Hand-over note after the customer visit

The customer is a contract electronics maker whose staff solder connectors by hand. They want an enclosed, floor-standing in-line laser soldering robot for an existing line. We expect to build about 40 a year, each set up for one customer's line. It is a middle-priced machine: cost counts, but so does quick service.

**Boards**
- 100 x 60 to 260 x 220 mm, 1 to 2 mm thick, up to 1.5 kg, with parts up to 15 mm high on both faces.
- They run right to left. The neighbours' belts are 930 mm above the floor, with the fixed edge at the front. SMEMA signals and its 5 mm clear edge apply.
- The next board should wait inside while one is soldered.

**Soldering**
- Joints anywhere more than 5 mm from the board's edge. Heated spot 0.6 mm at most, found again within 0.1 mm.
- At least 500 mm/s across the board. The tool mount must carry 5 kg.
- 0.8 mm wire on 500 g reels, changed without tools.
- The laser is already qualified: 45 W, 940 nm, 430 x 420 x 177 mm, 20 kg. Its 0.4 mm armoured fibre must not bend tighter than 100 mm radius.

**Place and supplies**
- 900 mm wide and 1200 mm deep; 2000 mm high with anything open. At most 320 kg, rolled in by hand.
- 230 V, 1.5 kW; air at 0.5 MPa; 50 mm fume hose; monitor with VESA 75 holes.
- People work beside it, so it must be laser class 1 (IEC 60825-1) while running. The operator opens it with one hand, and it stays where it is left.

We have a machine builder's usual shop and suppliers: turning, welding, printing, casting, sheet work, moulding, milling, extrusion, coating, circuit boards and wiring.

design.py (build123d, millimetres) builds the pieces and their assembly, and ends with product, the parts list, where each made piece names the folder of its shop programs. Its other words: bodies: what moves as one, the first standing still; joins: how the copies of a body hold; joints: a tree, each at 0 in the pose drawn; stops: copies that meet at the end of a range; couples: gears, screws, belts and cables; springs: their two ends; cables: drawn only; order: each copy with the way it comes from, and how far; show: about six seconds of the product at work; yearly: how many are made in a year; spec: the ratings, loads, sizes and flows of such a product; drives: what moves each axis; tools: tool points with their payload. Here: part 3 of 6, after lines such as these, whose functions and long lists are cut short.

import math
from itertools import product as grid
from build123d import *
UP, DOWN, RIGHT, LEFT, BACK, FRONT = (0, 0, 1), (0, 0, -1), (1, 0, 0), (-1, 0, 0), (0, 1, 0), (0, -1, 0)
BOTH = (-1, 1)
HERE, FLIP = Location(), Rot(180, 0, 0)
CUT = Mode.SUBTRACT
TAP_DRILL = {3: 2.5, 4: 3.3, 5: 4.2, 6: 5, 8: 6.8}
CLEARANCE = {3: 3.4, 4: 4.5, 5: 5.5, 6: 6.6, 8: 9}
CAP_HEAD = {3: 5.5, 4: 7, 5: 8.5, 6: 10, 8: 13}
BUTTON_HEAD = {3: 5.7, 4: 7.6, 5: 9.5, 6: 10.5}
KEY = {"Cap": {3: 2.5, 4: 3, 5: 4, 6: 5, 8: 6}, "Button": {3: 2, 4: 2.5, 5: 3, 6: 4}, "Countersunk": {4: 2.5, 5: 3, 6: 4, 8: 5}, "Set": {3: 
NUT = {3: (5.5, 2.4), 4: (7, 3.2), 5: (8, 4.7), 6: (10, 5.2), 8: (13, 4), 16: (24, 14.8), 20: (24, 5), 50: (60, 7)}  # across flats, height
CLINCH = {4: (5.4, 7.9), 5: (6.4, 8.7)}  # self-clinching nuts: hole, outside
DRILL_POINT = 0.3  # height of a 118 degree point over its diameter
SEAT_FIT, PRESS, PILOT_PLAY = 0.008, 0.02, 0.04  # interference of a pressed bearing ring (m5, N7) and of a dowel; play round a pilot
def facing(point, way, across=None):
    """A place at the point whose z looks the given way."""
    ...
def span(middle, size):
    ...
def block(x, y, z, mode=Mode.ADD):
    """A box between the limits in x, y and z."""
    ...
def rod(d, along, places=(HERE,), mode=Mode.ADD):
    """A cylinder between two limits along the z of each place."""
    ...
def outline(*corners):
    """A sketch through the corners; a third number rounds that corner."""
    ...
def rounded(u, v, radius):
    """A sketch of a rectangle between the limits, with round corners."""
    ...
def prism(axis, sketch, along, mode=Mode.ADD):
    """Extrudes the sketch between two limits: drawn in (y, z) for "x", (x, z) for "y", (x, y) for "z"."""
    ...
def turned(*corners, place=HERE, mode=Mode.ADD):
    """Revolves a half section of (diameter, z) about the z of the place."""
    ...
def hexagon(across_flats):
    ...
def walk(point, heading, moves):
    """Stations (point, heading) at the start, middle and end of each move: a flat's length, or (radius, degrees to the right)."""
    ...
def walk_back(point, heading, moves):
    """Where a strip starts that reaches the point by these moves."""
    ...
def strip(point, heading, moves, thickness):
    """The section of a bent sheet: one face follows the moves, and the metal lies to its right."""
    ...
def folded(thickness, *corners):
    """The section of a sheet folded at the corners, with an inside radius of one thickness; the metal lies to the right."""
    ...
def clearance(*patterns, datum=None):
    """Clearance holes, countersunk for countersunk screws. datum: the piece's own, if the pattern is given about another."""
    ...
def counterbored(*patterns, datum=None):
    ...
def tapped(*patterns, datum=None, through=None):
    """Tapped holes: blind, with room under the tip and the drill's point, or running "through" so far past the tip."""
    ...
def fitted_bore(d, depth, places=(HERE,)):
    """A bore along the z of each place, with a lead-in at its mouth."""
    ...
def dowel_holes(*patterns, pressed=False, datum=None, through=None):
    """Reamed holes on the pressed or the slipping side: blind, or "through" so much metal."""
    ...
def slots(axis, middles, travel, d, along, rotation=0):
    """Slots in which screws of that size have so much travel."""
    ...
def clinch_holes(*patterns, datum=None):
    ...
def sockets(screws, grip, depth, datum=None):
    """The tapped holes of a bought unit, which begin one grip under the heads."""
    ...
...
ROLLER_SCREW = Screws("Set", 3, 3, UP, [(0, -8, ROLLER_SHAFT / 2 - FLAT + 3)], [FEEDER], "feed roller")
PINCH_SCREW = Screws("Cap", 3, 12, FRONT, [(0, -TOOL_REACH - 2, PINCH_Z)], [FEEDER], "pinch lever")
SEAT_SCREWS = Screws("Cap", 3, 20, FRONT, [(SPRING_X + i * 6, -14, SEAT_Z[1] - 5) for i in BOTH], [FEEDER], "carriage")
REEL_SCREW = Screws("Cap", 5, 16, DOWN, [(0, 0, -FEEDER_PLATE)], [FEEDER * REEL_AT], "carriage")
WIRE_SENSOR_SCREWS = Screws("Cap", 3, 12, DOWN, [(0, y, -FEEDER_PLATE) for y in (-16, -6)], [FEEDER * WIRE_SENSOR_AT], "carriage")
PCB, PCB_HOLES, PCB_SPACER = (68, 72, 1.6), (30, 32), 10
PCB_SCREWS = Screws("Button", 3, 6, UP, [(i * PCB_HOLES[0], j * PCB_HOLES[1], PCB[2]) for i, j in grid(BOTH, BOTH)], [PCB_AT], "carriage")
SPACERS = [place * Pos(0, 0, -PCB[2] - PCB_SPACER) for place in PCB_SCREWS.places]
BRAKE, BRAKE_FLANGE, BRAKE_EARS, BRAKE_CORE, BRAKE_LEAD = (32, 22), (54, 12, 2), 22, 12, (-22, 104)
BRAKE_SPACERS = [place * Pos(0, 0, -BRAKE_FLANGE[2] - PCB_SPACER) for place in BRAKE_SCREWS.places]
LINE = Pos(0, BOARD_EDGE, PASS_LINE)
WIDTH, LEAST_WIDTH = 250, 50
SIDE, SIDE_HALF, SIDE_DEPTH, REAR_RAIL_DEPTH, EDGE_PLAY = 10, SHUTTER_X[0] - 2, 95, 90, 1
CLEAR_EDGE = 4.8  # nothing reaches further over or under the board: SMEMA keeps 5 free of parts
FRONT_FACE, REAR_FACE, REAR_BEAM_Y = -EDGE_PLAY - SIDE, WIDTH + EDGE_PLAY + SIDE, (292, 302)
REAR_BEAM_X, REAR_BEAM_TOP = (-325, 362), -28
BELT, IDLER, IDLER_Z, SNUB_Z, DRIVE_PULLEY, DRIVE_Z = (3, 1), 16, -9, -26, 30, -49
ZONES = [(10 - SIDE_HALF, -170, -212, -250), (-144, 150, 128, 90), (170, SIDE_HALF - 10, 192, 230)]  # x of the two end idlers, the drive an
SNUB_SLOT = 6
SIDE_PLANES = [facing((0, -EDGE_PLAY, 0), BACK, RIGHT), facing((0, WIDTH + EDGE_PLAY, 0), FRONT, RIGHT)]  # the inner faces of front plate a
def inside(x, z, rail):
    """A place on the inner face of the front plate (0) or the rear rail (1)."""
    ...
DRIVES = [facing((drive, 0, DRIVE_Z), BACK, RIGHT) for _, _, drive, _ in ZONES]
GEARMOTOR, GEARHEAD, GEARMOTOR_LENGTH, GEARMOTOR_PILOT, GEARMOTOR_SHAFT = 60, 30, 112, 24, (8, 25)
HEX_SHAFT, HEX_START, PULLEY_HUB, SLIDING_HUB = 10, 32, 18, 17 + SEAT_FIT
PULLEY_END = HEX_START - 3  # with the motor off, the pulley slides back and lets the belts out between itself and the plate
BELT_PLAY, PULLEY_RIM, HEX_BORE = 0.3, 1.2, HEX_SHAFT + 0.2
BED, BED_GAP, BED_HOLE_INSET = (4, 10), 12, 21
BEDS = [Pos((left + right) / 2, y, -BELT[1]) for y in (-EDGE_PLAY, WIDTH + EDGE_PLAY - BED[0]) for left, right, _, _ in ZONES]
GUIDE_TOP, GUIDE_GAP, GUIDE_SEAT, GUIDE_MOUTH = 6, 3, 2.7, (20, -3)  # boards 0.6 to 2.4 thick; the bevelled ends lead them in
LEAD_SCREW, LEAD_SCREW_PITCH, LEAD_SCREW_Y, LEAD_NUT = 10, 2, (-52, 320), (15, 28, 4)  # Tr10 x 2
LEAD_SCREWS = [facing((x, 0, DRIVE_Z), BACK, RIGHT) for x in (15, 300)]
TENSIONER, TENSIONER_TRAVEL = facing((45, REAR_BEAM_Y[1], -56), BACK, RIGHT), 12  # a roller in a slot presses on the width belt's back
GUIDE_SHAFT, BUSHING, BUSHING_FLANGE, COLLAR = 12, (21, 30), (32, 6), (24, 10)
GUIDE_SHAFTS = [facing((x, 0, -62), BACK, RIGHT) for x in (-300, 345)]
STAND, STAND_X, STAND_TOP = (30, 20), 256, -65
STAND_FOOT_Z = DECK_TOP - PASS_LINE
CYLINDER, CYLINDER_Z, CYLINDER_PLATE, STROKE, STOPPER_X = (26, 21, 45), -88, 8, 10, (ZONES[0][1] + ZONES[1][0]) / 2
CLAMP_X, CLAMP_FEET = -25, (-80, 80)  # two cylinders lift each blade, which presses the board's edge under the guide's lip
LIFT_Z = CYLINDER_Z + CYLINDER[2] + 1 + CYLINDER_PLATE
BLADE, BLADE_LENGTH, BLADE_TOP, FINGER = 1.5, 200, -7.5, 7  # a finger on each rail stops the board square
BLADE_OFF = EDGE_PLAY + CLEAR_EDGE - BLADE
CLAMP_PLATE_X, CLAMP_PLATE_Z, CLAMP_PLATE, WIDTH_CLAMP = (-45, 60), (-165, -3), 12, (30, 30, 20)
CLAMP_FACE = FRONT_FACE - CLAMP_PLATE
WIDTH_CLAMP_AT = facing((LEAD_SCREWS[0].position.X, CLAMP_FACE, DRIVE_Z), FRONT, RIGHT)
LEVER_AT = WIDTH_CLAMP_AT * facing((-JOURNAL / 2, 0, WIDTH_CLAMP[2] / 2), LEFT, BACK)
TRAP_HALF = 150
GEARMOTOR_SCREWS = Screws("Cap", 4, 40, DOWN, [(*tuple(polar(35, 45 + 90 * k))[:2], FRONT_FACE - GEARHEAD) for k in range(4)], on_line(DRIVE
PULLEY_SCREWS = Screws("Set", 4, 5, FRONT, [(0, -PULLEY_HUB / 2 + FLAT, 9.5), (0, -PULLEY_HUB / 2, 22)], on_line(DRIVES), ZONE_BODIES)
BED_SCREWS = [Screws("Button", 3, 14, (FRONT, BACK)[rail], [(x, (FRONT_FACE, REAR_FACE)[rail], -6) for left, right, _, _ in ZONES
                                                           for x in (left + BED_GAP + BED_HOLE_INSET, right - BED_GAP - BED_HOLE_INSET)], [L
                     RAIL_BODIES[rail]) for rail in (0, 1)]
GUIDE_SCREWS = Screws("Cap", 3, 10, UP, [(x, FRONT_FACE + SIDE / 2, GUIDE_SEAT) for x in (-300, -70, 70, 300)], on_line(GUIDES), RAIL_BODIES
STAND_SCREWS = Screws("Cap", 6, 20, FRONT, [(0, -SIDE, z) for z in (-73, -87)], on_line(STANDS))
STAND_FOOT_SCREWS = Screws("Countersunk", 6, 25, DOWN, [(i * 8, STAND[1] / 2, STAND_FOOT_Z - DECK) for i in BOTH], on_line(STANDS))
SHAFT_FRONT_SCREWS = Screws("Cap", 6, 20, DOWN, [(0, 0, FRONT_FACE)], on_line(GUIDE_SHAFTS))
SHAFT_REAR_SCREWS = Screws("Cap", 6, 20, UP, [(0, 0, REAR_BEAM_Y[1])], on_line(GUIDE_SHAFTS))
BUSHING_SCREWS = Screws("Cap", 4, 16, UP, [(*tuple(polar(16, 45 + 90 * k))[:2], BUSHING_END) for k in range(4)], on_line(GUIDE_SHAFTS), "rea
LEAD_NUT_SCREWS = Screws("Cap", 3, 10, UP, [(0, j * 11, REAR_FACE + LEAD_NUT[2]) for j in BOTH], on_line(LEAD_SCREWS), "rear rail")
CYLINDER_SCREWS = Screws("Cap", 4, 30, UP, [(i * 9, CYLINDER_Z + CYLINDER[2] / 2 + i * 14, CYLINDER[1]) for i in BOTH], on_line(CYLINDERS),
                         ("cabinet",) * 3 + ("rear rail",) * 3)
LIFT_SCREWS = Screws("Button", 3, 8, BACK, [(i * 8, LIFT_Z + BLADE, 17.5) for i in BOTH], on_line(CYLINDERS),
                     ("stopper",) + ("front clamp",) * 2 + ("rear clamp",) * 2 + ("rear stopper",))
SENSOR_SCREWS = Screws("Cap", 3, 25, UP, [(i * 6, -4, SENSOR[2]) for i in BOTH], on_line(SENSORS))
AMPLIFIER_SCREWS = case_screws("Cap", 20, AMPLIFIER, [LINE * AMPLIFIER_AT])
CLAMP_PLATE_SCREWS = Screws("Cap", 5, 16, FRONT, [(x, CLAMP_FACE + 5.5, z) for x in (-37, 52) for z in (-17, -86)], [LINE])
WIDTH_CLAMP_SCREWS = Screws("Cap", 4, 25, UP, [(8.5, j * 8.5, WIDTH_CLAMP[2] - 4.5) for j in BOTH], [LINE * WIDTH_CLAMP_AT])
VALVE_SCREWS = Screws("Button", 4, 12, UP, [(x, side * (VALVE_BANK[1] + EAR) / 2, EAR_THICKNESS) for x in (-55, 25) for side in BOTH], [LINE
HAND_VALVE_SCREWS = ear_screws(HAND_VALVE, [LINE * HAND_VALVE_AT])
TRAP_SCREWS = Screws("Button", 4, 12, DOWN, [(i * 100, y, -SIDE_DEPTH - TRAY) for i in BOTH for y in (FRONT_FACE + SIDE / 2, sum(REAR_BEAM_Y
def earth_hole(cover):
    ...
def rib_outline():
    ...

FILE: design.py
def make_roof():
    inner, flat_end = OPENING - FOLD, SIDE_REAR - FOLD
    front = [*ROOF_LEAD, (FRONT_RADIUS, FRONT_SWEEP - ROOF_EDGE), BLEND_FLAT, (BLEND_RADIUS, ARM_SLOT_END)]
    start = walk_back(on_front(ROOF_EDGE), 90 - ROOF_EDGE, ROOF_LEAD)
    blend = (BLEND_RADIUS, 90 - FRONT_SWEEP - ARM_SLOT_END)
    rear = [blend, flat_end - ROOF_START, (FOLD, 90), ROOF_FLANGE]
    with BuildPart() as roof:  # the reliefs at its flanges' ends, and the cheeks', are welded shut and dressed
        prism("x", strip(*start, front, SKIN), span(0, 2 * ROOF_HALF))
        prism("x", strip(*walk(*start, front)[-1], rear, SKIN), (-inner, inner))
        prism("x", strip(*walk(*start, front)[-1], [blend, ROOF_FLANGE_Y[0] - ROOF_START - SKIN], SKIN), span(0, 2 * OPENING))
        prism("y", folded(SKIN, (-OPENING, HEIGHT - ROOF_FLANGE), (-OPENING, HEIGHT), (OPENING, HEIGHT), (OPENING, HEIGHT - ROOF_FLANGE)), ROOF_FLANGE_Y)
        block(span(0, 2 * ROOF_EAR[0]), (ROOF_EAR[1], start[0].X), (ROOF_UNDER - 1, ROOF_UNDER + FOLD), CUT)
        prism("x", front_band(NICHE_ANGLES, (-1, FOLD)), NICHE_X, CUT)
        with Locations(COUNTER_AT):
            Box(COUNTER_BODY[0] + 0.6, COUNTER_BODY[1] + 0.6, 8, mode=CUT)
        rod(CLEARANCE[3], (-4, 1), [COUNTER_AT * Pos(i * COUNTER_STUDS, 0) for i in BOTH], CUT)
        rod(CLINCH[5][0], (-SKIN, 0), CLINCH_NUTS, CUT)
        earth_hole("Roof-1")
        clearance(ROOF_SCREWS, BRACKET_SCREWS, datum=HERE)
    return roof.part


def make_roof_skirt():
    (toe, heel), floor = SKIRT_FOOT, ROOF_UNDER + SKIN
    with BuildPart() as skirt:
        prism("x", rib_outline(), (0, SKIN))
        prism("x", outline((toe, floor), (heel, floor), (RIB_LOBE[0], RIB_LOBE[1] + 1), (RIB_LOBE_END - 1, RIB_LOBE[1] + 1, 12), (RIB_LOBE_END - 1, HEIGHT),
                           (toe, HEIGHT)), (0, SKIN), Mode.INTERSECT)
        rod(HINGE_FLANGE + 1, (0, SKIN), [facing((0, *PIVOT), RIGHT)], CUT)  # for the arm's screws; the arm's hub laps it
    return skirt.part


def under_skin(y=None, z=None):
    """The (y, z) of the curved front's inner face, given one of them."""
    radius = FRONT_RADIUS - SKIN
    if z is None:
        return y, FRONT_SPRING + math.sqrt(radius ** 2 - (FRONT_RADIUS - y) ** 2)
    return FRONT_RADIUS - math.sqrt(radius ** 2 - (z - FRONT_SPRING) ** 2), z


def make_niche():
    back, under = NICHE_BACK + TRAY, NICHE_FLOOR - TRAY
    with BuildPart() as niche:
        prism("x", folded(TRAY, (back, under_skin(y=NICHE_BACK)[1]), (back, under), (under_skin(z=NICHE_FLOOR)[0], under)), NICHE_X)
        rod(NICHE_HOLE, (0, TRAY), [NICHE_PORT], CUT)
        rod(5, (0, TRAY), STAND_STUDS, CUT)
    return niche.part


def make_niche_side():
    back, under = NICHE_BACK + TRAY, NICHE_FLOOR - TRAY
    with BuildPart() as side:
        with BuildSketch(Plane.YZ):
            with BuildLine():
                Polyline(under_skin(y=back), (back, under), under_skin(z=under))
                RadiusArc(under_skin(z=under), under_skin(y=back), FRONT_RADIUS - SKIN)
            make_face()
        extrude(amount=SKIN)
    return side.part


def make_panel_bracket():
    with BuildPart() as bracket:
        prism("y", folded(TRAY, (BRACKET, 0), (0, 0), (0, BRACKET - 6)), span(0, BRACKET_WIDTH))
        clearance(BRACKET_RIB_SCREWS)
        clinch_holes(BRACKET_SCREWS)
    return bracket.part


def make_monitor_stand():
    x, y, z = MONITOR_AT.position
    with BuildPart() as stand:
        prism("x", folded(RIB, (y + STAND_FOOT, NICHE_FLOOR), (y, NICHE_FLOOR), (y, z + STAND_WIDTH / 2)), span(x, STAND_WIDTH))
        rod(CLEARANCE[5], (0, TRAY + RIB), STAND_STUDS, CUT)
        clearance(MONITOR_SCREWS, datum=HERE)
    return stand.part


def make_hood_seal():
    with BuildPart() as seal:
        prism("z", rounded(span(0, 2 * APRON_HALF), SEAL_Y, 2), (0, SEAL))
        rod(CLEARANCE[6], (0, SEAL), [Pos(bolt.position.X, bolt.position.Y) for bolt in DOOR_BOLTS.places], CUT)  # for the key
    return seal.part


def make_top_seal():
    with BuildPart() as seal:
        prism("z", rounded(span(0, 2 * LIP_HALF), TOP_SEAL_Y, 2), (-TOP_SEAL, 0))
    return seal.part


def make_side_seal():
    with BuildPart() as seal:
        prism("x", front_band((SIDE_SEAL_START, ARM_ANGLES[1]), SIDE_SEAL_DEPTHS), (0, ARM))
    return seal.part


def make_pocket_seal():
    """On from the side seal, under the arm's hub, and up to the roof behind the hinge."""
    floor, back, radius = RIB_LOBE[1] + POCKET_SEAL_WIDTH + 1, RIB_LOBE_END - POCKET_SEAL_WIDTH - 1, FRONT_RADIUS - ARM_DEEP
    knee = math.degrees(math.asin((floor - FRONT_SPRING) / radius))
    with BuildPart() as seal:
        with BuildSketch(Plane.YZ):
            add(front_band((ARM_ANGLES[1], knee), (ARM_DEEP, ARM_DEEP + POCKET_SEAL_WIDTH)))
            add(folded(POCKET_SEAL_WIDTH, on_front(knee, ARM_DEEP), (back, floor), (back, HEIGHT)))
        extrude(amount=POCKET_SEAL)
        prism("x", rib_outline(), (0, POCKET_SEAL), Mode.INTERSECT)
    return seal.part


# ---------------------------------------------------------------- hood

def window_opening():
    with BuildSketch(front_place(0, WINDOW_ANGLE), mode=Mode.PRIVATE) as slot:
        SlotOverall(*WINDOW)
    extrude(slot.sketch, amount=12, both=True, mode=CUT)


def make_hood_skin():
    start = walk_back(on_front(HOOD_ANGLES[0]), 90 - HOOD_ANGLES[0], HOOD_LEAD)
    face = [*HOOD_LEAD, (FRONT_RADIUS, HOOD_ANGLES[1] - HOOD_ANGLES[0]), HOOD_FLAT]
    with BuildPart() as skin:
        prism("x", strip(*start, face, HOOD_SKIN), span(0, 2 * HOOD_HALF))
        prism("x", strip(*walk(*start, face)[-1], [(2 * HOOD_SKIN, HOOD_TOP_LIP[0]), HOOD_TOP_LIP[1]], HOOD_SKIN), span(0, 2 * LIP_HALF))
        prism("x", front_band(span(GRIP_ANGLE, 2 * GRIP_MOUTH[1]), (-1, 4)), span(0, GRIP_MOUTH[0]), CUT)
        window_opening()
        rod(4, (-1, 4), WINDOW_STUDS, CUT)
    return skin.part


def make_hood_arm():
    with BuildPart() as arm:
        with BuildSketch(Plane.YZ):
            add(front_band(ARM_ANGLES[:2], (HOOD_SKIN, ARM_DEEP)))
            add(front_band(ARM_ANGLES[1:], (0, ARM_SLIM)))
            SlotCenterPoint((Vector(PIVOT) + Vector(ARM_ELBOW)) / 2, ARM_ELBOW, ARM_SLIM)
            with Locations(PIVOT):
                Circle(ARM_HUB / 2)
        extrude(amount=ARM)
        clearance(ARM_SCREWS, datum=ARMS[0])
        tapped(MAGNET_SCREWS, datum=ARMS[0], through=2)
    return arm.part


def make_hood_grip():
    (low, high), floor = span(0, GRIP[1]), -GRIP[2]
    with BuildPart() as grip:
        prism("x", folded(HOOD_SKIN, (high, 0), (high, floor), (low, floor), (low, 0)), span(0, GRIP[0] - 2 * HOOD_SKIN))
    return grip.part


def make_grip_end():
    (low, high), floor = span(0, GRIP[1]), -GRIP[2]
    with BuildPart() as end:
        with BuildSketch(Plane.YZ):
            with BuildLine():
                Polyline((high, 0), (high, floor), (low, floor), (low, 0))
                RadiusArc((low, 0), (high, 0), FRONT_RADIUS - HOOD_SKIN)
            make_face()
        extrude(amount=HOOD_SKIN)
    return end.part


def window_layer(depth, thickness):
    prism("x", front_band(span(WINDOW_ANGLE, 2 * WINDOW_MARGIN[1]), (depth, depth + thickness)), span(0, 2 * WINDOW_MARGIN[0]))
    rod(CLEARANCE[5], (0, 10), WINDOW_STUDS, CUT)


def make_hood_window():
    with BuildPart() as pane:
        window_layer(HOOD_SKIN, WINDOW_PANE)
    return pane.part


def make_window_frame():
    with BuildPart() as frame:
        window_layer(HOOD_SKIN + WINDOW_PANE, HOOD_SKIN)
        window_opening()
    return frame.part


# ---------------------------------------------------------------- gantry

def post_bar():
    prism("z", rounded(span(0, POST[0]), span(0, POST[1]), POST_RADIUS), (0, POST_TOP - DECK_TOP))
    tapped(POST_FOOT_SCREWS, POST_TOP_SCREWS, BRACE_SCREWS)
    dowel_holes(POST_FOOT_DOWELS, POST_TOP_DOWELS, pressed=True)


def make_front_post():
    with BuildPart() as post:
        post_bar()
        tapped(SHUTTER_SWITCH_SCREWS, ROOF_PLUG_SCREWS, datum=POSTS[0])
        tapped(SHUTTER_SWITCH_SCREWS, datum=POSTS[2])
    return post.part


def make_rear_post():
    with BuildPart() as post:
        post_bar()
        tapped(FIBRE_BRACKET_SCREWS, datum=POSTS[3])
    return post.part


def make_post_brace():
    with BuildPart() as brace:
        prism("y", rounded(span(0, 2 * POST_X + POST[0]), BRACE_Z, 3), (-BRACE, 0))
        rod(BRACE_PORT, (-BRACE, 0), BRACE_PORTS, CUT)
        clearance(BRACE_SCREWS, datum=BRACES[0])
    return brace.part


def make_fibre_bracket():
    (width, height, reach), (x, y, top), face = FIBRE_BRACKET, FIBRE_GLAND_AT.position, POST_Y[1] + POST[1] / 2
    with BuildPart() as bracket:
        prism("x", folded(RIB, (face, top - height), (face, top), (y + reach, top)), span(x, width))
        rod(GLAND + 0.5, (-RIB, 0), [FIBRE_GLAND_AT], CUT)
        clearance(FIBRE_BRACKET_SCREWS)
    return bracket.part


def y_beam(side, along):
    block(along, Y_BEAM_Y, (-Y_BEAM, 0))
    counterbored(POST_TOP_SCREWS, datum=Y_AXES[side])
    dowel_holes(POST_TOP_DOWELS, datum=Y_AXES[side], through=Y_BEAM)
    tapped(RAIL_SCREWS)


def make_y_drive_beam():
    with BuildPart() as beam:
        y_beam(0, (-Y_BEAM_FRONT, Y_MOTOR_AT - Y_MOTOR_PLATE))
        block((-Y_BEAM_FRONT, Y_MOTOR_AT - Y_MOTOR_PLATE), SHOULDER_Y, (0, SHOULDER))
        tapped(BEARING_BLOCK_SCREWS, BEARING_FOOT_SCREWS, LIMIT_SCREWS, Y_PLATE_SCREWS, Y_TRAY_SCREWS, datum=Y_AXES[0])
        dowel_holes(BEARING_DOWELS, Y_PLATE_DOWELS, pressed=True, datum=Y_AXES[0])
    return beam.part


def make_y_idle_beam():
    with BuildPart() as beam:
        y_beam(1, (Y_MOTOR_PLATE - Y_MOTOR_AT, Y_BEAM_FRONT))
    return beam.part


def make_slider():
    with BuildPart() as slider:
        block(span(0, SLIDER_LENGTH), SLIDER_Y, SLIDER_Z[1:])
        block(span(0, SLIDER_LENGTH), (SLIDER_Y[0], SLIDER_PAD), SLIDER_Z[:2])
        block(span(0, SLIDER_LENGTH), (BLOCK[1] / 2, SLIDER_PAD), (SLIDER_Z[0] - SHOULDER, SLIDER_Z[0]))
        counterbored(BLOCK_SCREWS)
        counterbored(NUT_BRACKET_SCREWS, datum=SLIDERS[0])
        tapped(HANGER_SCREWS)
        tapped(Z_MOUNT_SCREWS, through=20)
        dowel_holes(Z_MOUNT_DOWELS, pressed=True)
    return slider.part


def make_nut_bracket():
    length, width, under = NUT_BRACKET
    with BuildPart() as bracket:
        block(span(0, length), span(0, width), (-under, SLIDER_Z[1] - SCREW_Z))
        fitted_bore(NUT_BODY + 0.2, length, [ALONG_X * Pos(0, 0, -length / 2)])
        tapped(NUT_SCREWS, NUT_BRACKET_SCREWS)
    return bracket.part


def bearing_seat(place, d, depth, shoulder, thickness):
    """A seat along the place's z, and the bore through its shoulder."""
    fitted_bore(d, depth, [place])
    rod(shoulder, (0, thickness), [place], CUT)

def make_bearing_block():
    length, width, top = BEARING_BLOCK
    with BuildPart() as housing:
        block((0, length), span(0, width), (-SCREW_Z, top))
        block((0, BEARING_FOOT[0]), span(0, width), (-SCREW_Z, BEARING_FOOT[1] - SCREW_Z))
        bearing_seat(ALONG_X, BEARING_SEAT, 2 * BEARING_WIDTH - NIP, BEARING_SHOULDER, length)
        clearance(BEARING_FOOT_SCREWS)
        dowel_holes(BEARING_DOWELS, through=BEARING_FOOT[1])
        counterbored(BEARING_BLOCK_SCREWS)
        tapped(RETAINER_SCREWS)
    return housing.part


def make_bearing_retainer():
    with BuildPart() as retainer:
        prism("x", rounded(span(0, 30), span(0, 32), 3), (-RETAINER, 0))
        rod(BUMPER[1], (-RETAINER, 0), [ALONG_X], CUT)
        clearance(RETAINER_SCREWS)
    return retainer.part


def make_y_motor_plate():
    along, half = (Y_MOTOR_AT - Y_MOTOR_PLATE, Y_MOTOR_AT), SERVO_200[0] / 2 + 1
    with BuildPart() as plate:
        block(along, span(SCREW_Y, 2 * half), (-Y_BEAM, SCREW_Z + half))
        fitted_bore(SERVO_200[2] + PILOT_PLAY, Y_MOTOR_PLATE, [Y_AXES[0].inverse() * Y_MOTOR])
        dowel_holes(Y_PLATE_DOWELS, through=Y_MOTOR_PLATE)
        counterbored(Y_PLATE_SCREWS)
        tapped(Y_MOTOR_SCREWS, datum=Y_AXES[0], through=3)
    return plate.part


def make_x_motor_plate():
    along, across = (X_MOTOR_AT - X_MOTOR_PLATE, X_MOTOR_AT), span(SCREW_Y, BEARING_BLOCK[1])
    with BuildPart() as plate:
        block(along, across, (0, 2 * SCREW_Z))
        block((along[0] - X_MOTOR_FOOT[0], along[0]), across, (0, X_MOTOR_FOOT[1]))
        fitted_bore(SERVO_100[2] + PILOT_PLAY, X_MOTOR_PLATE, [X_AXIS.inverse() * X_MOTOR])
        dowel_holes(X_PLATE_DOWELS, through=X_MOTOR_FOOT[1])
        clearance(X_PLATE_SCREWS)
        tapped(SMALL_MOTOR_SCREWS, datum=X_AXIS)
    return plate.part


def make_hanger():
    face, top, along = SLIDER_Y[0], SLIDER_Z[2], span(0, SLIDER_LENGTH - 36)
    with BuildPart() as hanger:
        block(along, (face - HANGER, face), (HANGER_BOTTOM, top))
        block(along, (face - HANGER, face + HANGER_LIP[0]), (top, top + HANGER_LIP[1]))
        block(along, (face - HANGER_FOOT, face), (HANGER_BOTTOM, HANGER_BOTTOM + HANGER))
        clearance(HANGER_SCREWS, BEAM_SCREWS)
        dowel_holes(BEAM_DOWELS, through=HANGER)
        tapped(Y_ARM_SCREWS)
    return hanger.part


def x_beam_section():
    """A box as extruded, with a rib for the rail's shoulder and a lipped wall that closes the axis from below."""
    (low, high), (front, top, wall), (reach, lip, thin), stock = X_BEAM_Y, X_BEAM_WALLS, X_BEAM_LIP, X_BEAM_STOCK
    rib = [(SHOULDER_Y[1] + stock, stock), (SHOULDER_Y[1] + stock, SHOULDER), (SHOULDER_Y[0], SHOULDER, 0.5), (SHOULDER_Y[0], 0, 0.5)]
    with BuildSketch(mode=Mode.PRIVATE) as section:
        add(outline((low, -X_BEAM_DEPTH, 2), (high + stock, -X_BEAM_DEPTH, 0.5), (high + stock, stock, 0.5), *rib, (low + thin, 0, 1),
                    (low + thin, reach - thin, 1), (low + lip, reach - thin, 1), (low + lip, reach, 1), (low, reach, 2)))
        add(rounded((low + wall, high - top), (wall - X_BEAM_DEPTH, -front), 2), mode=CUT)
    return section.sketch


def make_x_beam():
    raw = X_BEAM_Y[1] + X_BEAM_STOCK
    with BuildPart() as beam:
        prism("x", x_beam_section(), X_BEAM_X)
        block(X_BEAM_X, (SHOULDER_Y[1], raw), (0, SHOULDER), CUT)  # the bed of rail and screw
        block(X_BEAM_X, (X_BEAM_Y[1], raw), (-X_BEAM_DEPTH, 0), CUT)  # the hangers' seat
        rod(X_BEAM_PORT_D, (-X_BEAM_DEPTH, 0), [X_BEAM_PORT], CUT)
        tapped(RAIL_SCREWS, X_TRAY_SCREWS, through=1)
        tapped(BEAM_SCREWS, datum=X_AXIS, through=5)
        tapped(BEARING_BLOCK_SCREWS, BEARING_FOOT_SCREWS, LIMIT_SCREWS, X_PLATE_SCREWS, X_COVER_SCREWS, datum=X_AXIS)
        dowel_holes(BEARING_DOWELS, X_PLATE_DOWELS, BEAM_DOWELS, pressed=True, datum=X_AXIS)
    return beam.part


def make_x_cover():
    left, right, end = X_BEAM_X[0] - SKIN, X_BEAM_X[1] + SKIN, -X_BEAM_WALLS[0] - 2
    with BuildPart() as cover:
        prism("y", folded(SKIN, (left, end), (left, X_COVER_Z), (right, X_COVER_Z), (right, end)), X_COVER_Y)
        clearance(X_COVER_SCREWS)
    return cover.part


def make_x_chain_tray():
    under = X_CHAIN_AT.position.Z - TRAY - X_RAIL_Z
    with BuildPart() as tray:
        prism("x", folded(TRAY, (under, -X_BEAM_DEPTH - X_TRAY_WIDTH), (under, -X_BEAM_DEPTH), (under + X_TRAY_HEIGHT, -X_BEAM_DEPTH)), X_TRAY_X)
        clearance(X_TRAY_SCREWS, X_CHAIN_SCREWS[0], datum=X_AXIS)
    return tray.part


def make_y_chain_tray():
    """A roof over the Y screw, on which the chain lies."""
    _, middle, top = (Y_AXES[0].inverse() * Y_CHAIN_AT).position
    wall, lane = Y_BEAM_Y[1] + Y_TRAY, span(middle, Y_TRAY_TONGUE[1])
    with BuildPart() as tray:
        prism("x", folded(Y_TRAY, (lane[0], top), (wall, top), (wall, -Y_BEAM)), Y_TRAY_X)
        block((Y_TRAY_TONGUE[0], Y_TRAY_X[0]), lane, (top - Y_TRAY, top))
        clearance(Y_TRAY_SCREWS, Y_CHAIN_SCREWS[0], datum=Y_AXES[0])
    return tray.part


def make_y_chain_arm():
    face, top = SLIDER_Y[0] - HANGER_FOOT - RIB, Y_CHAIN_SCREWS[1].seen_from(SLIDERS[0])[0].position.Z
    with BuildPart() as arm:
        prism("x", folded(RIB, (face, HANGER_BOTTOM + 0.5), (face, top), (SLIDER_Y[0] - 3, top)), span(0, 2 * Y_ARM_HALF))
        clearance(Y_ARM_SCREWS, Y_CHAIN_SCREWS[1], datum=SLIDERS[0])
    return arm.part


# ---------------------------------------------------------------- Z unit

def make_z_back_plate():
    with BuildPart() as plate:
        half = [(Z_SIDE_X[1], 0), (Z_SIDE_X[1], Z_BACK_WAIST, 8), (Z_BACK_HALF, Z_BACK_WAIST), (Z_BACK_HALF, Z_BACK_HEIGHT)]
        prism("y", outline(*half, *((-x, *rest) for x, *rest in reversed(half))), Z_BACK_Y)
        for seat in Z_MOUNT_SCREWS.seen_from(Z_UNIT)[:2]:  # ribs that reach the slider on either side of the X cover
            block(span(0, 2 * Z_BACK_HALF), (Z_BACK_Y[1], Z_BACK_Y[1] + Z_BACK_RIB[0]), span(seat.position.Z, Z_BACK_RIB[1]))
        counterbored(Z_BACK_SCREWS, datum=Z_UNIT)
        clearance(Z_MOUNT_SCREWS, datum=Z_UNIT)
        dowel_holes(Z_BACK_DOWELS, Z_MOUNT_DOWELS, datum=Z_UNIT, through=Z_BACK_Y[1] - Z_BACK_Y[0] + Z_BACK_RIB[0])
        tapped(TOP_DECK_SCREWS)
    return plate.part


def make_z_side_plate():
    thickness = Z_SIDE_X[1] - Z_SIDE_X[0]
    with BuildPart() as plate:
        block(span(0, thickness), Z_SIDE_Y, (0, Z_SIDE_HEIGHT))
        block((Z_RAIL[0] / 2, thickness / 2), (Z_SIDE_Y[0] - Z_SHOULDER, Z_SIDE_Y[0]), (0, Z_SIDE_HEIGHT))
        rod(Z_PORT_D, span(0, thickness), [Z_PORT], CUT)
        tapped(Z_BACK_SCREWS, Z_TOP_SCREWS, Z_BOTTOM_SCREWS, Z_RAIL_SCREWS, LIMIT_SCREWS, datum=Z_SIDES[0])
        dowel_holes(Z_BACK_DOWELS, pressed=True)
    return plate.part


def make_z_top_plate():
    top = Z_SIDE_HEIGHT + Z_TOP
    with BuildPart() as plate:
        block(span(0, 2 * Z_TOP_HALF), (Z_PLATE_FRONT, Z_BACK_Y[0]), (Z_SIDE_HEIGHT, top))
        prism("z", rounded(span(0, Z_MOTOR_PLATE[0] + 0.1), (Z_MOTOR_RECESS[0], Z_BACK_Y[1]), 6.5), (Z_MOTOR_SEAT, top), CUT)
        prism("z", rounded(span(0, Z_MOTOR_WINDOW[0]), span(Z_MOTOR_Y, Z_MOTOR_WINDOW[1]), 6.5), (Z_SIDE_HEIGHT, top), CUT)
        bearing_seat(Pos(0, Z_SCREW_Y, Z_SIDE_HEIGHT), BEARING_SEAT, 2 * BEARING_WIDTH - NIP, BEARING_SHOULDER, Z_TOP)
        counterbored(Z_TOP_SCREWS, datum=Z_UNIT)
        tapped(RETAINER_SCREWS, Z_COVER_SCREWS, datum=Z_UNIT)
        tapped(Z_MOTOR_PLATE_SCREWS, datum=Z_UNIT, through=6)
    return plate.part


def make_z_motor_plate():
    width, length, thickness = Z_MOTOR_PLATE
    with BuildPart() as plate:
        prism("z", rounded(span(0, width), span(0, length), 4), (0, thickness))
        fitted_bore(SERVO_100[2] + PILOT_PLAY, thickness)
        slots("z", [tuple(seat.position)[:2] for seat in Z_MOTOR_PLATE_SCREWS.seats], Z_MOTOR_TRAVEL, 4, (0, thickness), 90)
        tapped(SMALL_MOTOR_SCREWS, through=1)
    return plate.part


def make_z_bottom_plate():
    with BuildPart() as plate:
        block(span(0, 2 * Z_SIDE_X[1]), (Z_PLATE_FRONT, Z_BACK_Y[0]), (-Z_BOTTOM, 0))
        bearing_seat(Pos(0, Z_SCREW_Y, -Z_BOTTOM), BEARING_SEAT, BEARING_WIDTH + 2, BUMPER[1], Z_BOTTOM)
        rod(3, (-Z_BOTTOM, 0), [Z_UNIT.inverse() * place for place in BRAKE_SPACERS], CUT)
        rod(5, (-Z_BOTTOM, 0), [Pos(*BRAKE_LEAD)], CUT)
        counterbored(Z_BOTTOM_SCREWS, datum=Z_UNIT)
        tapped(RETAINER_SCREWS, datum=Z_UNIT)
    return plate.part


def make_z_slide():
    with BuildPart() as slide:
        block(span(0, 2 * SLIDE_HALF), SLIDE_Y, SLIDE_Z)
        block(span(0, 2 * HEAD_PLATE_HALF), (SLIDE_PAD[0], SLIDE_Y[0]), (SLIDE_Z[0], SLIDE_Z[0] + SLIDE_PAD[1]))
        counterbored(Z_BLOCK_SCREWS, NUT_BRACKET_SCREWS, datum=Z_UNIT)
        tapped(HEAD_SCREWS, datum=Z_UNIT)
        dowel_holes(HEAD_DOWELS, pressed=True, datum=Z_UNIT, through=SLIDE_Y[1] - SLIDE_PAD[0])
    return slide.part


def make_z_cover():
    half, (bottom, top) = Z_TOP_HALF + SKIN, Z_COVER_Z
    with BuildPart() as cover:
        prism("z", folded(SKIN, (half, Z_COVER_BACK), (half, Z_COVER_FRONT), (-half, Z_COVER_FRONT), (-half, Z_COVER_BACK)), (bottom, top - FOLD))
        prism("x", folded(SKIN, (Z_COVER_FRONT, bottom), (Z_COVER_FRONT, top), (Z_COVER_BACK, top)), span(0, 2 * (half - FOLD)))
        clearance(Z_COVER_SCREWS)
    return cover.part


def make_carriage_deck():
    with BuildPart() as deck:
        prism("z", rounded(TOP_DECK_X, (Z_BACK_Y[0] - 4, TOP_DECK_END), 4), (Z_BACK_HEIGHT, Z_BACK_HEIGHT + TOP_DECK))
        clearance(TOP_DECK_SCREWS, FEEDER_SCREWS, X_CHAIN_SCREWS[1], datum=Z_UNIT)
        rod(3, (-TOP_DECK, 0), [Z_UNIT.inverse() * place for place in SPACERS], CUT)
    return deck.part


# ---------------------------------------------------------------- head

def make_head_plate():
    half, (bottom, top), bevel = HEAD_PLATE_HALF, HEAD_PLATE_Z, HEAD_PLATE_BEVEL
    with BuildPart() as plate:
        prism("y", outline((-half, top), (half, top), (half, bottom + 2 * bevel), (half - bevel, bottom), (bevel - half, bottom), (-half, bottom + 2 * bevel)),
              HEAD_PLATE_Y)
        counterbored(HEAD_SCREWS, CASING_SCREWS)
        tapped(YOKE_SCREWS, HOLDER_SCREWS, HEAD_COVER_SCREWS, through=4)
        dowel_holes(HEAD_DOWELS, through=HEAD_PLATE_Y[1] - HEAD_PLATE_Y[0])
    return plate.part


def make_optics_casing():
    with BuildPart() as casing:
        block(span(0, CASING), span(0, CASING), CASING_Z)
        fitted_bore(CASING_BORE, CASING / 2, [Pos(0, 0, CASING_Z[0]), Pos(0, 0, CASING_Z[1]) * FLIP])
        rod(FIBRE_PORT, (-CASING / 2, 0), [FIBRE_AT], CUT)
        tapped(CASING_SCREWS, TUBE_SCREWS, FIBRE_SCREWS, HEAD_COVER_SCREWS, datum=HEAD)
        tapped(BARREL_SCREW, through=2)
    return casing.part


def make_mirror_tube():
    seat, flange_top, (neck, relief) = CASING_Z[1], CASING_Z[1] + TUBE_FLANGE[1], C_RELIEF
    with BuildPart() as holder:
        turned((TUBE_BORE, TUBE_FOOT), (SPIGOT, TUBE_FOOT), (SPIGOT, seat), (TUBE_FLANGE[0], seat), (TUBE_FLANGE[0], flange_top), (28, flange_top),
               (28, CAMERA_Z), (neck, CAMERA_Z), (neck, CAMERA_Z + relief), (C_MOUNT[0], CAMERA_Z + relief), (C_MOUNT[0], CAMERA_Z + 3.6),
               (C_MOUNT[0] - 0.8, CAMERA_Z + 4), (RELAY[0] + 0.1, CAMERA_Z + 4), (RELAY[0] + 0.1, RELAY_Z), (TUBE_BORE, RELAY_Z))
        split(bisect_by=Plane(MIRROR_AT).offset(MIRROR[2]))
        rod(CLEARANCE[3], (-TUBE_FLANGE[1], 0), TUBE_SCREWS.seats, CUT)
    return holder.part


def make_lens_barrel():
    (bottom, seat), top, bore, (relief, width) = BARREL_Z, BARREL_Z[1] + BARREL_SPIGOT, LENS[0] + 0.1, BARREL_RELIEF
    ledge = LENS_Z + LENS[1]
    with BuildPart() as barrel:
        turned((BARREL_THREAD[0], bottom), (BARREL - 3, bottom), (BARREL, bottom + 1.5), (BARREL, seat), (SPIGOT, seat), (SPIGOT, top - 0.6),
               (SPIGOT - 1.2, top), (APERTURE + 1.5, top), (APERTURE + 1.5, ledge), (bore, ledge), (bore, RING_Z[1] + width), (relief, RING_Z[1] + width),
               (relief, RING_Z[1]), (BARREL_THREAD[0], RING_Z[1]))
    return barrel.part


def make_retaining_ring():
    (bottom, top), d = RING_Z, BARREL_THREAD[0]
    with BuildPart() as ring:
        turned((APERTURE, bottom), (d, bottom), (d, top), (LENS[0] - 0.2, top), (LENS[0] - 0.2, LENS_Z), (APERTURE, LENS_Z))
        for seat in (Pos(i * 12.3, 0, bottom) for i in BOTH):  # for a pin spanner
            turned((0, 0), (1.2, 0), (1.2, 1.6), (0, 1.6 + DRILL_POINT * 1.2), place=seat, mode=CUT)
    return ring.part


def make_nozzle():
    (tip_d, tip), (collar_d, collar), (throat_d, throat), seat, d = NOZZLE_TIP, NOZZLE_COLLAR, NOZZLE_THROAT, BARREL_Z[0], BARREL_THREAD[0]
    ledge, (neck, relief) = NOZZLE_TOP - GLASS[1], NOZZLE_RELIEF
    with BuildPart() as nozzle:
        turned((throat_d, tip), (tip_d, tip), (collar_d, collar), (collar_d, seat), (neck, seat), (neck, seat + relief), (d, seat + relief),
               (d, NOZZLE_TOP - 0.6), (d - 1.2, NOZZLE_TOP), (GLASS[0] + 0.1, NOZZLE_TOP), (GLASS[0] + 0.1, ledge), (APERTURE, ledge), (APERTURE, collar),
               (throat_d, throat))
        rod(5, (-collar_d / 2, 0), [GAS_AT], CUT)
    return nozzle.part


def make_fibre_block():
    thickness, size = FIBRE_BLOCK
    with BuildPart() as holder:
        prism("z", rounded(span(0, size), span(0, size), 3), (0, thickness))
        fitted_bore(COLLIMATOR_SPIGOT[0] + PILOT_PLAY, thickness, [Pos(0, 0, thickness) * FLIP])
        counterbored(FIBRE_SCREWS)
        tapped(COLLIMATOR_SCREW, through=1)
    return holder.part


def make_fibre_holder():
    (outer, inner, toe), (seat, back, end), (low, high, top) = HOLDER_X, HOLDER_Y, HOLDER_Z
    with BuildPart() as holder:
        prism("z", outline((outer, seat), (toe, seat), (toe, back), (inner, back, 6.5), (inner, end), (outer, end)), (low, high))
        block((outer, inner), (FIBRE_TUBE_Y[0], end), (high, top))
        fitted_bore(FIBRE_TUBE[0] + 0.1, end - FIBRE_TUBE_Y[0], [facing((FIBRE_X, end, MIRROR_Z), FRONT)])
        clearance(HOLDER_SCREWS)
        tapped(FIBRE_TUBE_SCREWS, through=1)
    return holder.part


def make_fibre_guide():
    (d, wall), (start, end) = FIBRE_TUBE, FIBRE_TUBE_Y
    with BuildPart() as pipe:
        with BuildLine():
            FilletPolyline((0, start, 0), (0, end, 0), (0, end, FIBRE_TUBE_RISE), radius=FIBRE_BEND)
        with BuildSketch(Plane.XZ.offset(-start)):
            Circle(d / 2)
            Circle(d / 2 - wall, mode=CUT)
        sweep()
    return pipe.part


def make_head_cover():
    half, front, back, top, (ear, ear_foot) = CASING / 2 + SKIN, -CASING / 2 - SKIN, HEAD_PLATE_Y[0], HEAD_PLATE_Z[1], HEAD_COVER_EAR
    walls = [(half, front), (-half, front)]
    with BuildPart() as cover:
        prism("z", folded(SKIN, (half, back - FOLD), *walls, (-half, back - FOLD)), (CASING_Z[1] + 1, top - FOLD))
        prism("z", folded(SKIN, (ear, back - SKIN), (half, back - SKIN), *walls, (-half, back - SKIN), (-ear, back - SKIN)), (ear_foot, top - FOLD))
        prism("x", folded(SKIN, (front, HEAD_COVER_FOOT), (front, top), (back - 0.5, top)), span(0, 2 * (half - FOLD)))
        rod(HEAD_PORT, (-SKIN, 0), HEAD_PORTS, CUT)
        rod(8.2, (-SKIN, 0), [SOCKET_AT], CUT)
        clearance(HEAD_COVER_SCREWS)
    return cover.part


def make_tool_yoke():
    (needle_x, z), (jet_x, _), top = *TOOL_POINTS, CASING_Z[0] - 2
    with BuildPart() as yoke:
        prism("y", outline((-40, top, 3), (40, top, 3), (40, 72, 2), (74, 72, 2), (74, 65, 2), (63, 65, 2), (jet_x + 4, z - 6, 4), (jet_x - 8, z - 6, 4),
                           (50, 61, 2), (needle_x + 12, 61, 2), (needle_x + 12, 55, 2), (-40, 55, 3)), (TOOL_REACH, TOOL_REACH + YOKE))
        clearance(YOKE_SCREWS, TOOL_SCREWS, ADJUSTER_SCREWS, datum=HEAD)
    return yoke.part


def make_tool_post():
    d, length = TOOL_POST
    with BuildPart() as post:
        turned((0, 0), (d - 1, 0), (d, 0.5), (d, length - 0.5), (d - 1, length), (0, length))
        rod(TOOL_TUBE + 0.1, span(0, d), [facing((0, 0, TOOL_REACH), RIGHT)], CUT)
        tapped(TOOL_SCREWS)
        turned((0, length), (3, length), (3, TOOL_REACH - 1.5), (2.5, TOOL_REACH - 1.5), (2.5, TOOL_REACH - 3), (0, TOOL_REACH - 3 - DRILL_POINT * 2.5),
               mode=CUT)
    return post.part


# ---------------------------------------------------------------- wire feeder

def make_feeder_plate():
    with BuildPart() as plate:
        prism("y", outline((FEEDER_X[0], FEEDER_Z[0]), (FEEDER_X[1], FEEDER_Z[0]), (FEEDER_X[1], FEEDER_Z[1], 8), (FEEDER_X[0], FEEDER_Z[1], 8)),
              (0, FEEDER_PLATE))
        fitted_bore(FEED_MOTOR_PILOT + 0.1, FEEDER_PLATE, [facing((0, FEEDER_PLATE, 0), FRONT)])
        rod(5, (-FEEDER_PLATE, 0), [LEVER_AXIS], CUT)
        clearance(REEL_SCREW, WIRE_SENSOR_SCREWS, datum=FEEDER)
        counterbored(FEED_MOTOR_SCREWS, TOOL_SCREWS, datum=FEEDER)
        tapped(SEAT_SCREWS, through=3)
        tapped(FEEDER_SCREWS)
    return plate.part


def make_feed_roller():
    with BuildPart() as roller:
        rod(ROLLER, [-y for y in ROLLER_Y])
        rod(ROLLER_SHAFT, [-y for y in ROLLER_Y], mode=CUT)
        tapped(ROLLER_SCREW, datum=FEED_AXIS, through=1)
    return roller.part


def make_reel_pivot():
    length, reach = REEL[2] + 1, REEL_KNOB[2] + 2
    with BuildPart() as pin:
        turned((0, 0), (REEL_PIN - 1, 0), (REEL_PIN, 0.5), (REEL_PIN, length - 1), (REEL_PIN - 2, length), (0, length))
        tapped(REEL_SCREW)
        turned((0, 0), (5, 0), (5, -reach), (TAP_DRILL[5], -reach), (TAP_DRILL[5], -reach - 2), (0, -reach - 2 - DRILL_POINT * TAP_DRILL[5]),
               place=Pos(0, 0, length), mode=CUT)
    return pin.part


def make_pinch_lever():
    (low, high), tail, nose = LEVER_Z, LEVER_PIVOT[0] - 7, PINCH_Z - 4
    with BuildPart() as lever:
        prism("y", outline((tail, low, 6), (-9, low, 6.5), (-4, nose, 2), (4, nose, 2), (9, low, 6.5), (LEVER_END, low), (LEVER_END, high),
                           (tail + THUMB_TAB[0], high, 6.5), (tail + THUMB_TAB[0], THUMB_TAB[1], 3), (tail, THUMB_TAB[1], 3)), LEVER_Y)
        rod(5, (-LEVER_Y[0], TOOL_REACH - 2), [facing((0, 0, PINCH_Z), FRONT)])
        rod(LEVER_PIN + PRESS, (0, -LEVER_Y[0]), [LEVER_AXIS], CUT)
        rod(SPRING[0] + 1, (0, SPRING_POCKET), [SPRING_AT], CUT)
        tapped(PINCH_SCREW)
    return lever.part


def make_spring_seat():
    with BuildPart() as seat:
        block(SEAT_X, (2 * SPRING_AT.position.Y, 0), SEAT_Z)
        rod(SPRING[0] + 1, (0, SPRING_LENGTH), [SPRING_AT], CUT)
        clearance(SEAT_SCREWS)
    return seat.part


def make_pinch_spring():
    with BuildPart() as spring:
        rod(SPRING[0], (0, SPRING_LENGTH))
        rod(SPRING[0] - 2 * SPRING[1], (0, SPRING_LENGTH), mode=CUT)
    return spring.part


def make_feeder_board():
    with BuildPart() as board:
        block(span(0, PCB[0]), span(0, PCB[1]), (0, PCB[2]))
        rod(3.2, (-PCB[2], 0), PCB_SCREWS.seats, CUT)
    return board.part

# ---------------------------------------------------------------- conveyor

def conveyor_side(rail, depth):
    """A side plate, with the holes of its idlers, beds, guide and cylinders."""
    face = SIDE_PLANES[rail].position.Y
    block((-SIDE_HALF, SIDE_HALF), (face, (FRONT_FACE, REAR_FACE)[rail]), (-depth, 0))
    rod(5, (-SIDE, 0), [inside(x, IDLER_Z, rail) for zone in ZONES for x in zone[:2]], CUT)
    slots("y", [(zone[3], SNUB_Z) for zone in ZONES], SNUB_SLOT, 5, span(face, 2 * SIDE))
    clearance(BED_SCREWS[rail])
    tapped(GUIDE_SCREWS, datum=LINE)
    tapped(CYLINDER_SCREWS, datum=LINE, through=3)


def make_front_plate():
    with BuildPart() as plate:
        conveyor_side(0, SIDE_DEPTH)
        fitted_bore(GEARMOTOR_PILOT + 0.1, SIDE, [drive * Pos(0, 0, FRONT_FACE) for drive in DRIVES])
        for screw in LEAD_SCREWS:
            bearing_seat(screw * Pos(0, 0, -EDGE_PLAY) * FLIP, BEARING_SEAT, BEARING_WIDTH, BEARING_SHOULDER, SIDE)
        clearance(STAND_SCREWS, SHAFT_FRONT_SCREWS, datum=LINE)
        tapped(GEARMOTOR_SCREWS, SENSOR_SCREWS, AMPLIFIER_SCREWS, CLAMP_PLATE_SCREWS, HAND_VALVE_SCREWS, datum=LINE, through=5)
        tapped(TRAP_SCREWS)
    return plate.part


def make_rear_rail():
    face = REAR_FACE - SIDE
    with BuildPart() as rail:
        conveyor_side(1, REAR_RAIL_DEPTH)
        for drive in DRIVES:
            bearing_seat(drive * Pos(0, 0, face), BEARINGS["6803"][1] - SEAT_FIT, BEARINGS["6803"][2], 23, SIDE)
        fitted_bore(LEAD_NUT[0] + 0.2, SIDE, [screw * Pos(0, 0, REAR_FACE) * FLIP for screw in LEAD_SCREWS])
        fitted_bore(BUSHING[0] + 0.1, SIDE, [shaft * Pos(0, 0, REAR_FACE) * FLIP for shaft in GUIDE_SHAFTS])
        tapped(BUSHING_SCREWS, LEAD_NUT_SCREWS, datum=LINE, through=5)
    return rail.part


def make_rear_beam():
    with BuildPart() as beam:
        block(REAR_BEAM_X, REAR_BEAM_Y, (-SIDE_DEPTH, REAR_BEAM_TOP))
        for shaft in (*DRIVES, *LEAD_SCREWS):
            bearing_seat(shaft * Pos(0, 0, REAR_BEAM_Y[0]), BEARING_SEAT, BEARING_WIDTH, BEARING_SHOULDER, SIDE)
        slots("y", [(TENSIONER.position.X, TENSIONER.position.Z)], TENSIONER_TRAVEL, 5, REAR_BEAM_Y, 90)
        clearance(STAND_SCREWS, SHAFT_REAR_SCREWS, datum=LINE)
        tapped(TRAP_SCREWS)
    return beam.part


def make_conveyor_leg():
    with BuildPart() as leg:
        block(span(0, STAND[0]), (0, STAND[1]), (STAND_FOOT_Z, STAND_TOP))
        tapped(STAND_SCREWS, through=12)
        tapped(STAND_FOOT_SCREWS)
    return leg.part


def make_edge_guide():
    length, mouth = GUIDE_MOUTH
    half = [(SIDE_HALF, FRONT_FACE), (SIDE_HALF, mouth), (SIDE_HALF - length, CLEAR_EDGE)]
    with BuildPart() as guide:
        prism("z", outline(*half, *((-x, y) for x, y in reversed(half))), (0, GUIDE_TOP))
        block((-SIDE_HALF, SIDE_HALF), (-0.2, CLEAR_EDGE), (0, GUIDE_GAP), CUT)
        counterbored(GUIDE_SCREWS)
    return guide.part


def belt_bed(zone):
    left, right = ZONES[zone][:2]
    with BuildPart() as bed:
        block(span(0, right - left - 2 * BED_GAP), (0, BED[0]), (-BED[1], 0))
        tapped(BED_SCREWS[0], datum=LINE * BEDS[zone], through=2)
    return bed.part


def make_short_bed():
    return belt_bed(0)


def make_long_bed():
    return belt_bed(1)


def make_drive_pulley():
    bore, edge = GEARMOTOR_SHAFT[0], BELT[0] + BELT_PLAY
    with BuildPart() as pulley:
        turned((bore, -BELT_PLAY), (DRIVE_PULLEY, -BELT_PLAY), (DRIVE_PULLEY, edge), (DRIVE_PULLEY + 3, edge), (DRIVE_PULLEY + 3, edge + PULLEY_RIM),
               (PULLEY_HUB, edge + PULLEY_RIM), (PULLEY_HUB, PULLEY_END - 0.5), (PULLEY_HUB - 1, PULLEY_END), (bore + 1, PULLEY_END), (bore, PULLEY_END - 0.5))
        tapped(PULLEY_SCREWS, through=1.5)
    return pulley.part


def make_sliding_pulley():
    edge, face, end = WIDTH - BELT[0] - BELT_PLAY, WIDTH + EDGE_PLAY, WIDTH + 9
    with BuildPart() as pulley:
        turned((0, edge - PULLEY_RIM), (DRIVE_PULLEY + 3, edge - PULLEY_RIM), (DRIVE_PULLEY + 3, edge), (DRIVE_PULLEY, edge), (DRIVE_PULLEY, WIDTH + BELT_PLAY),
               (19.5, WIDTH + BELT_PLAY), (19.5, face), (SLIDING_HUB, face), (SLIDING_HUB, end - 0.5), (SLIDING_HUB - 1, end), (0, end))
        prism("z", hexagon(HEX_BORE), (edge - 2, end), CUT)
    return pulley.part


def make_drive_shaft():
    start, end = FRONT_FACE + GEARMOTOR_SHAFT[1] + 1, REAR_BEAM_Y[0] + BEARING_WIDTH + 1
    with BuildPart() as shaft:
        prism("z", hexagon(HEX_SHAFT), (HEX_START, REAR_BEAM_Y[0]))
        turned((0, start), (JOURNAL - 1, start), (JOURNAL - 0.02, start + 0.5), (JOURNAL - 0.02, HEX_START), (0, HEX_START))
        turned((0, REAR_BEAM_Y[0]), (JOURNAL + SEAT_FIT, REAR_BEAM_Y[0]), (JOURNAL + SEAT_FIT, end - 0.5), (JOURNAL - 1, end), (0, end))
    return shaft.part


def lifter(middles):
    """An upright beside the belt, with a foot for each cylinder."""
    for x in middles:
        prism("x", folded(BLADE, (BLADE_TOP, BLADE_OFF), (LIFT_Z, BLADE_OFF), (LIFT_Z, CYLINDER[1] + 1.5)), span(x, CYLINDER[0]))
        rod(CLEARANCE[3], (-BLADE, 0), [Pos(x, 0, 0) * seat for seat in LIFT_SCREWS.seats], CUT)


def make_clamp_blade():
    with BuildPart() as blade:
        lifter(CLAMP_FEET)
        block(span(0, BLADE_LENGTH), (LIFT_Z + 4 * BLADE, BLADE_TOP), (BLADE_OFF, BLADE_OFF + BLADE))
    return blade.part


def make_stop_finger():
    with BuildPart() as finger:
        lifter([0])
        for side in BOTH:  # the finger rises between two idlers
            prism("z", rounded(sorted((side * FINGER / 2, side * CYLINDER[0])), (LIFT_Z + 5, 10), 9), (0, CYLINDER[1]), CUT)
    return finger.part


def make_clamp_plate():
    with BuildPart() as plate:
        prism("y", rounded(CLAMP_PLATE_X, CLAMP_PLATE_Z, 2), (CLAMP_FACE, FRONT_FACE))
        rod(JOURNAL + 2, (CLAMP_FACE, FRONT_FACE), LEAD_SCREWS[:1], CUT)
        counterbored(CLAMP_PLATE_SCREWS)
        tapped(WIDTH_CLAMP_SCREWS, VALVE_SCREWS, datum=LINE, through=4)
    return plate.part


def make_width_clamp():
    with BuildPart() as clamp:
        block(span(0, WIDTH_CLAMP[0]), span(0, WIDTH_CLAMP[1]), (0, WIDTH_CLAMP[2]))
        rod(JOURNAL + 0.1, (0, WIDTH_CLAMP[2]), mode=CUT)
        rod(5, (-JOURNAL / 2, WIDTH_CLAMP[0]), [WIDTH_CLAMP_AT.inverse() * LEVER_AT], CUT)
        counterbored(WIDTH_CLAMP_SCREWS)
    return clamp.part


def make_beam_trap():
    with BuildPart() as trap:
        prism("z", rounded((-TRAP_HALF, TRAP_HALF), (FRONT_FACE, REAR_BEAM_Y[1]), 4), (-SIDE_DEPTH - TRAY, -SIDE_DEPTH))
        clearance(TRAP_SCREWS)
    return trap.part


# ---------------------------------------------------------------- bought: fasteners and bearings

def make_screw(kind, d, length):
    tip = [(0, -length), (0.8 * d, -length), (d, 0.1 * d - length)]
    top = {"Cap": d, "Button": 0.55 * d}.get(kind, 0)
    if kind == "Cap":
        head = [(d, 0), (CAP_HEAD[d], 0), (CAP_HEAD[d], 0.9 * d), (0.9 * CAP_HEAD[d], top)]
    elif kind == "Button":
        head = [(d, 0), (BUTTON_HEAD[d], 0), (BUTTON_HEAD[d], 0.1 * d), (0.75 * BUTTON_HEAD[d], 0.38 * d), (0.8 * d, top)]
    else:
        head = [(d, -0.62 * d), (2.24 * d, 0)] if kind == "Countersunk" else [(d, 0)]
    with BuildPart() as screw:
        turned(*tip, *head, (0, top))
        prism("z", hexagon(KEY[kind][d]), (top - 0.4 * d, top), CUT)
    return screw.part


def make_nut(d):
    with BuildPart() as nut:
        prism("z", hexagon(NUT[d][0]), (0, NUT[d][1]))
        rod(d, (0, NUT[d][1]), mode=CUT)
    return nut.part


def make_clinch_nut(d):
    shank, outside = CLINCH[d]
    with BuildPart() as nut:
        turned((d, -0.9), (shank, -0.9), (shank, 0), (outside, 0), (outside, CLINCH_HEIGHT), (d, CLINCH_HEIGHT))
    return nut.part


def make_pin(d, length):
    with BuildPart() as pin:
        turned((0, 0), (d, 0), (d, length - 0.1 * d), (0.8 * d, length), (0, length))
    return pin.part


def make_dowel(d, length):
    with BuildPart() as pin:
        rod(d, (0, length))
        chamfer(pin.edges().filter_by(GeomType.CIRCLE), 0.1 * d)
    return pin.part


def make_knurled_nut():
    with BuildPart() as nut:  # DIN 466 M5
        turned((5, 0), (10, 0), (10, 6.5), (20, 6.5), (20, 11.5), (5, 11.5))
    return nut.part


def make_laser_keeper():
    neck, height, head = KEEPER
    with BuildPart() as keeper:
        turned((0, -6), (4, -6), (4, 0), (neck, 0), (neck, height), (head, height), (head, height + 3), (0, height + 3))
        prism("z", hexagon(3), (height + 1, height + 3), CUT)
    return keeper.part


SHOULDER_SCREW = {6: (5, 9.5, 10, 4.5)}  # ISO 7379: thread, its length, head, its height


def make_shoulder_screw(d, length):
    screw, reach, head, height = SHOULDER_SCREW[d]
    with BuildPart() as bolt:
        turned((0, -reach), (screw, -reach), (screw, 0), (d, 0), (d, length), (head, length), (head, length + height), (0, length + height))
        prism("z", hexagon(d / 2), (length + 0.4 * height, length + height), CUT)
    return bolt.part


def make_spacer():
    with BuildPart() as spacer:
        prism("z", hexagon(NUT[3][0]), (0, PCB_SPACER))
        rod(3, (0.5 - TOP_DECK, 0))
        rod(3, (PCB_SPACER - 6, PCB_SPACER), mode=CUT)
    return spacer.part


def make_ring(bore, outside, width):
    with BuildPart() as ring:
        rod(outside, (0, width))
        rod(bore, (0, width), mode=CUT)
    return ring.part


def make_bearing_ring(size, ring):
    bore, outside, width = BEARINGS[size]
    race = round(bore + 0.32 * (outside - bore), 1)
    return make_ring(bore, race, width) if ring == "inner" else make_ring(race + 0.6, outside, width)


# ---------------------------------------------------------------- bought: fittings of the cabinet

def make_levelling_foot():
    (_, sole), (cone, neck) = FOOT_PAD, FOOT_CONE
    with BuildPart() as foot:
        turned((0, sole), (cone, sole), (36, 21, 6), (26, neck), (0, neck))
        prism("z", hexagon(NUT[FOOT_THREAD][0]), (neck, FOOT_STUD[0]))
        rod(FOOT_THREAD, FOOT_STUD)
    return foot.part


def make_foot_pad():
    d, height = FOOT_PAD
    with BuildPart() as pad:
        turned((0, 0), (d, 0, 2), (d, 10, 3), (FOOT_CONE[0], height), (0, height))
    return pad.part


CASTOR_AXLE, CASTOR_TREAD = facing((0, 10, -CASTOR_DROP), RIGHT), 20


def make_castor_fork():
    with BuildPart() as fork:
        prism("z", rounded(span(0, 52), span(0, 52), 6), (-CASTOR_BASE, 0))
        rod(36, (-9, -CASTOR_BASE))
        prism("x", outline((-14, -9), (16, -9), (19, -CASTOR_DROP - 8, 6), (2, -CASTOR_DROP - 8, 6)), span(0, CASTOR_TREAD + 6))
        block(span(0, CASTOR_TREAD + 1), (-30, 30), (-60, -12), CUT)
        rod(8, span(0, CASTOR_TREAD + 6), [CASTOR_AXLE])
        clearance(CASTOR_SCREWS)
    return fork.part


def make_castor_wheel():
    left, right = span(0, CASTOR_TREAD)
    with BuildPart() as wheel:
        turned((8.1, left), (CASTOR_WHEEL, left, 3), (CASTOR_WHEEL, right, 3), (8.1, right), place=CASTOR_AXLE)
    return wheel.part


def make_fan():
    back, front = -SKIN - FAN_DEPTH, -SKIN
    with BuildPart() as fan:
        prism("z", rounded(span(0, FAN), span(0, FAN), 6), (back, front))
        rod(FAN_BORE, (back, front), mode=CUT)
        rod(44, (back, front - 2))
        with PolarLocations(0, 2, angular_range=180), Locations((0, 0, back + 1.5)):
            Box(FAN_BORE + 1, 4, 3)
        with PolarLocations(37, 7), Locations(Location((0, 0, back + 14), (35, 0, 0))):
            Box(36, 26, 1.5)
        sockets(FAN_SCREWS, 5 + SKIN, 12)
    return fan.part


def make_fan_cover():
    with BuildPart() as cover:
        prism("z", rounded(span(0, FAN_COVER), span(0, FAN_COVER), 10), (0, FAN_COVER_DEPTH))
        chamfer(cover.edges().group_by(Axis.Z)[-1], 2)
        rod(FAN_BORE, (0, FAN_COVER_DEPTH - 3), mode=CUT)
        with BuildSketch():
            with GridLocations(0, 8, 1, 11):
                SlotOverall(88, 4.5)
        extrude(amount=FAN_COVER_DEPTH, mode=CUT)
        counterbored(FAN_SCREWS)
    return cover.part


def make_stud_mount(d, height, stud, length):
    """A door catch, a stop pin or a knurled screw: a round body on a threaded stud."""
    with BuildPart() as mount:
        turned((0, -length), (stud, -length), (stud, 0), (d, 0), (d, height, 1), (0, height))
    return mount.part


def make_gland():
    with BuildPart() as gland:
        turned((0, -10), (GLAND, -10), (GLAND, 10), (23, 10), (23, 26, 6), (0, 26))
        prism("z", hexagon(NUT[GLAND][0]), (0, 5))
        rod(10, (-10, 26), mode=CUT)
    return gland.part
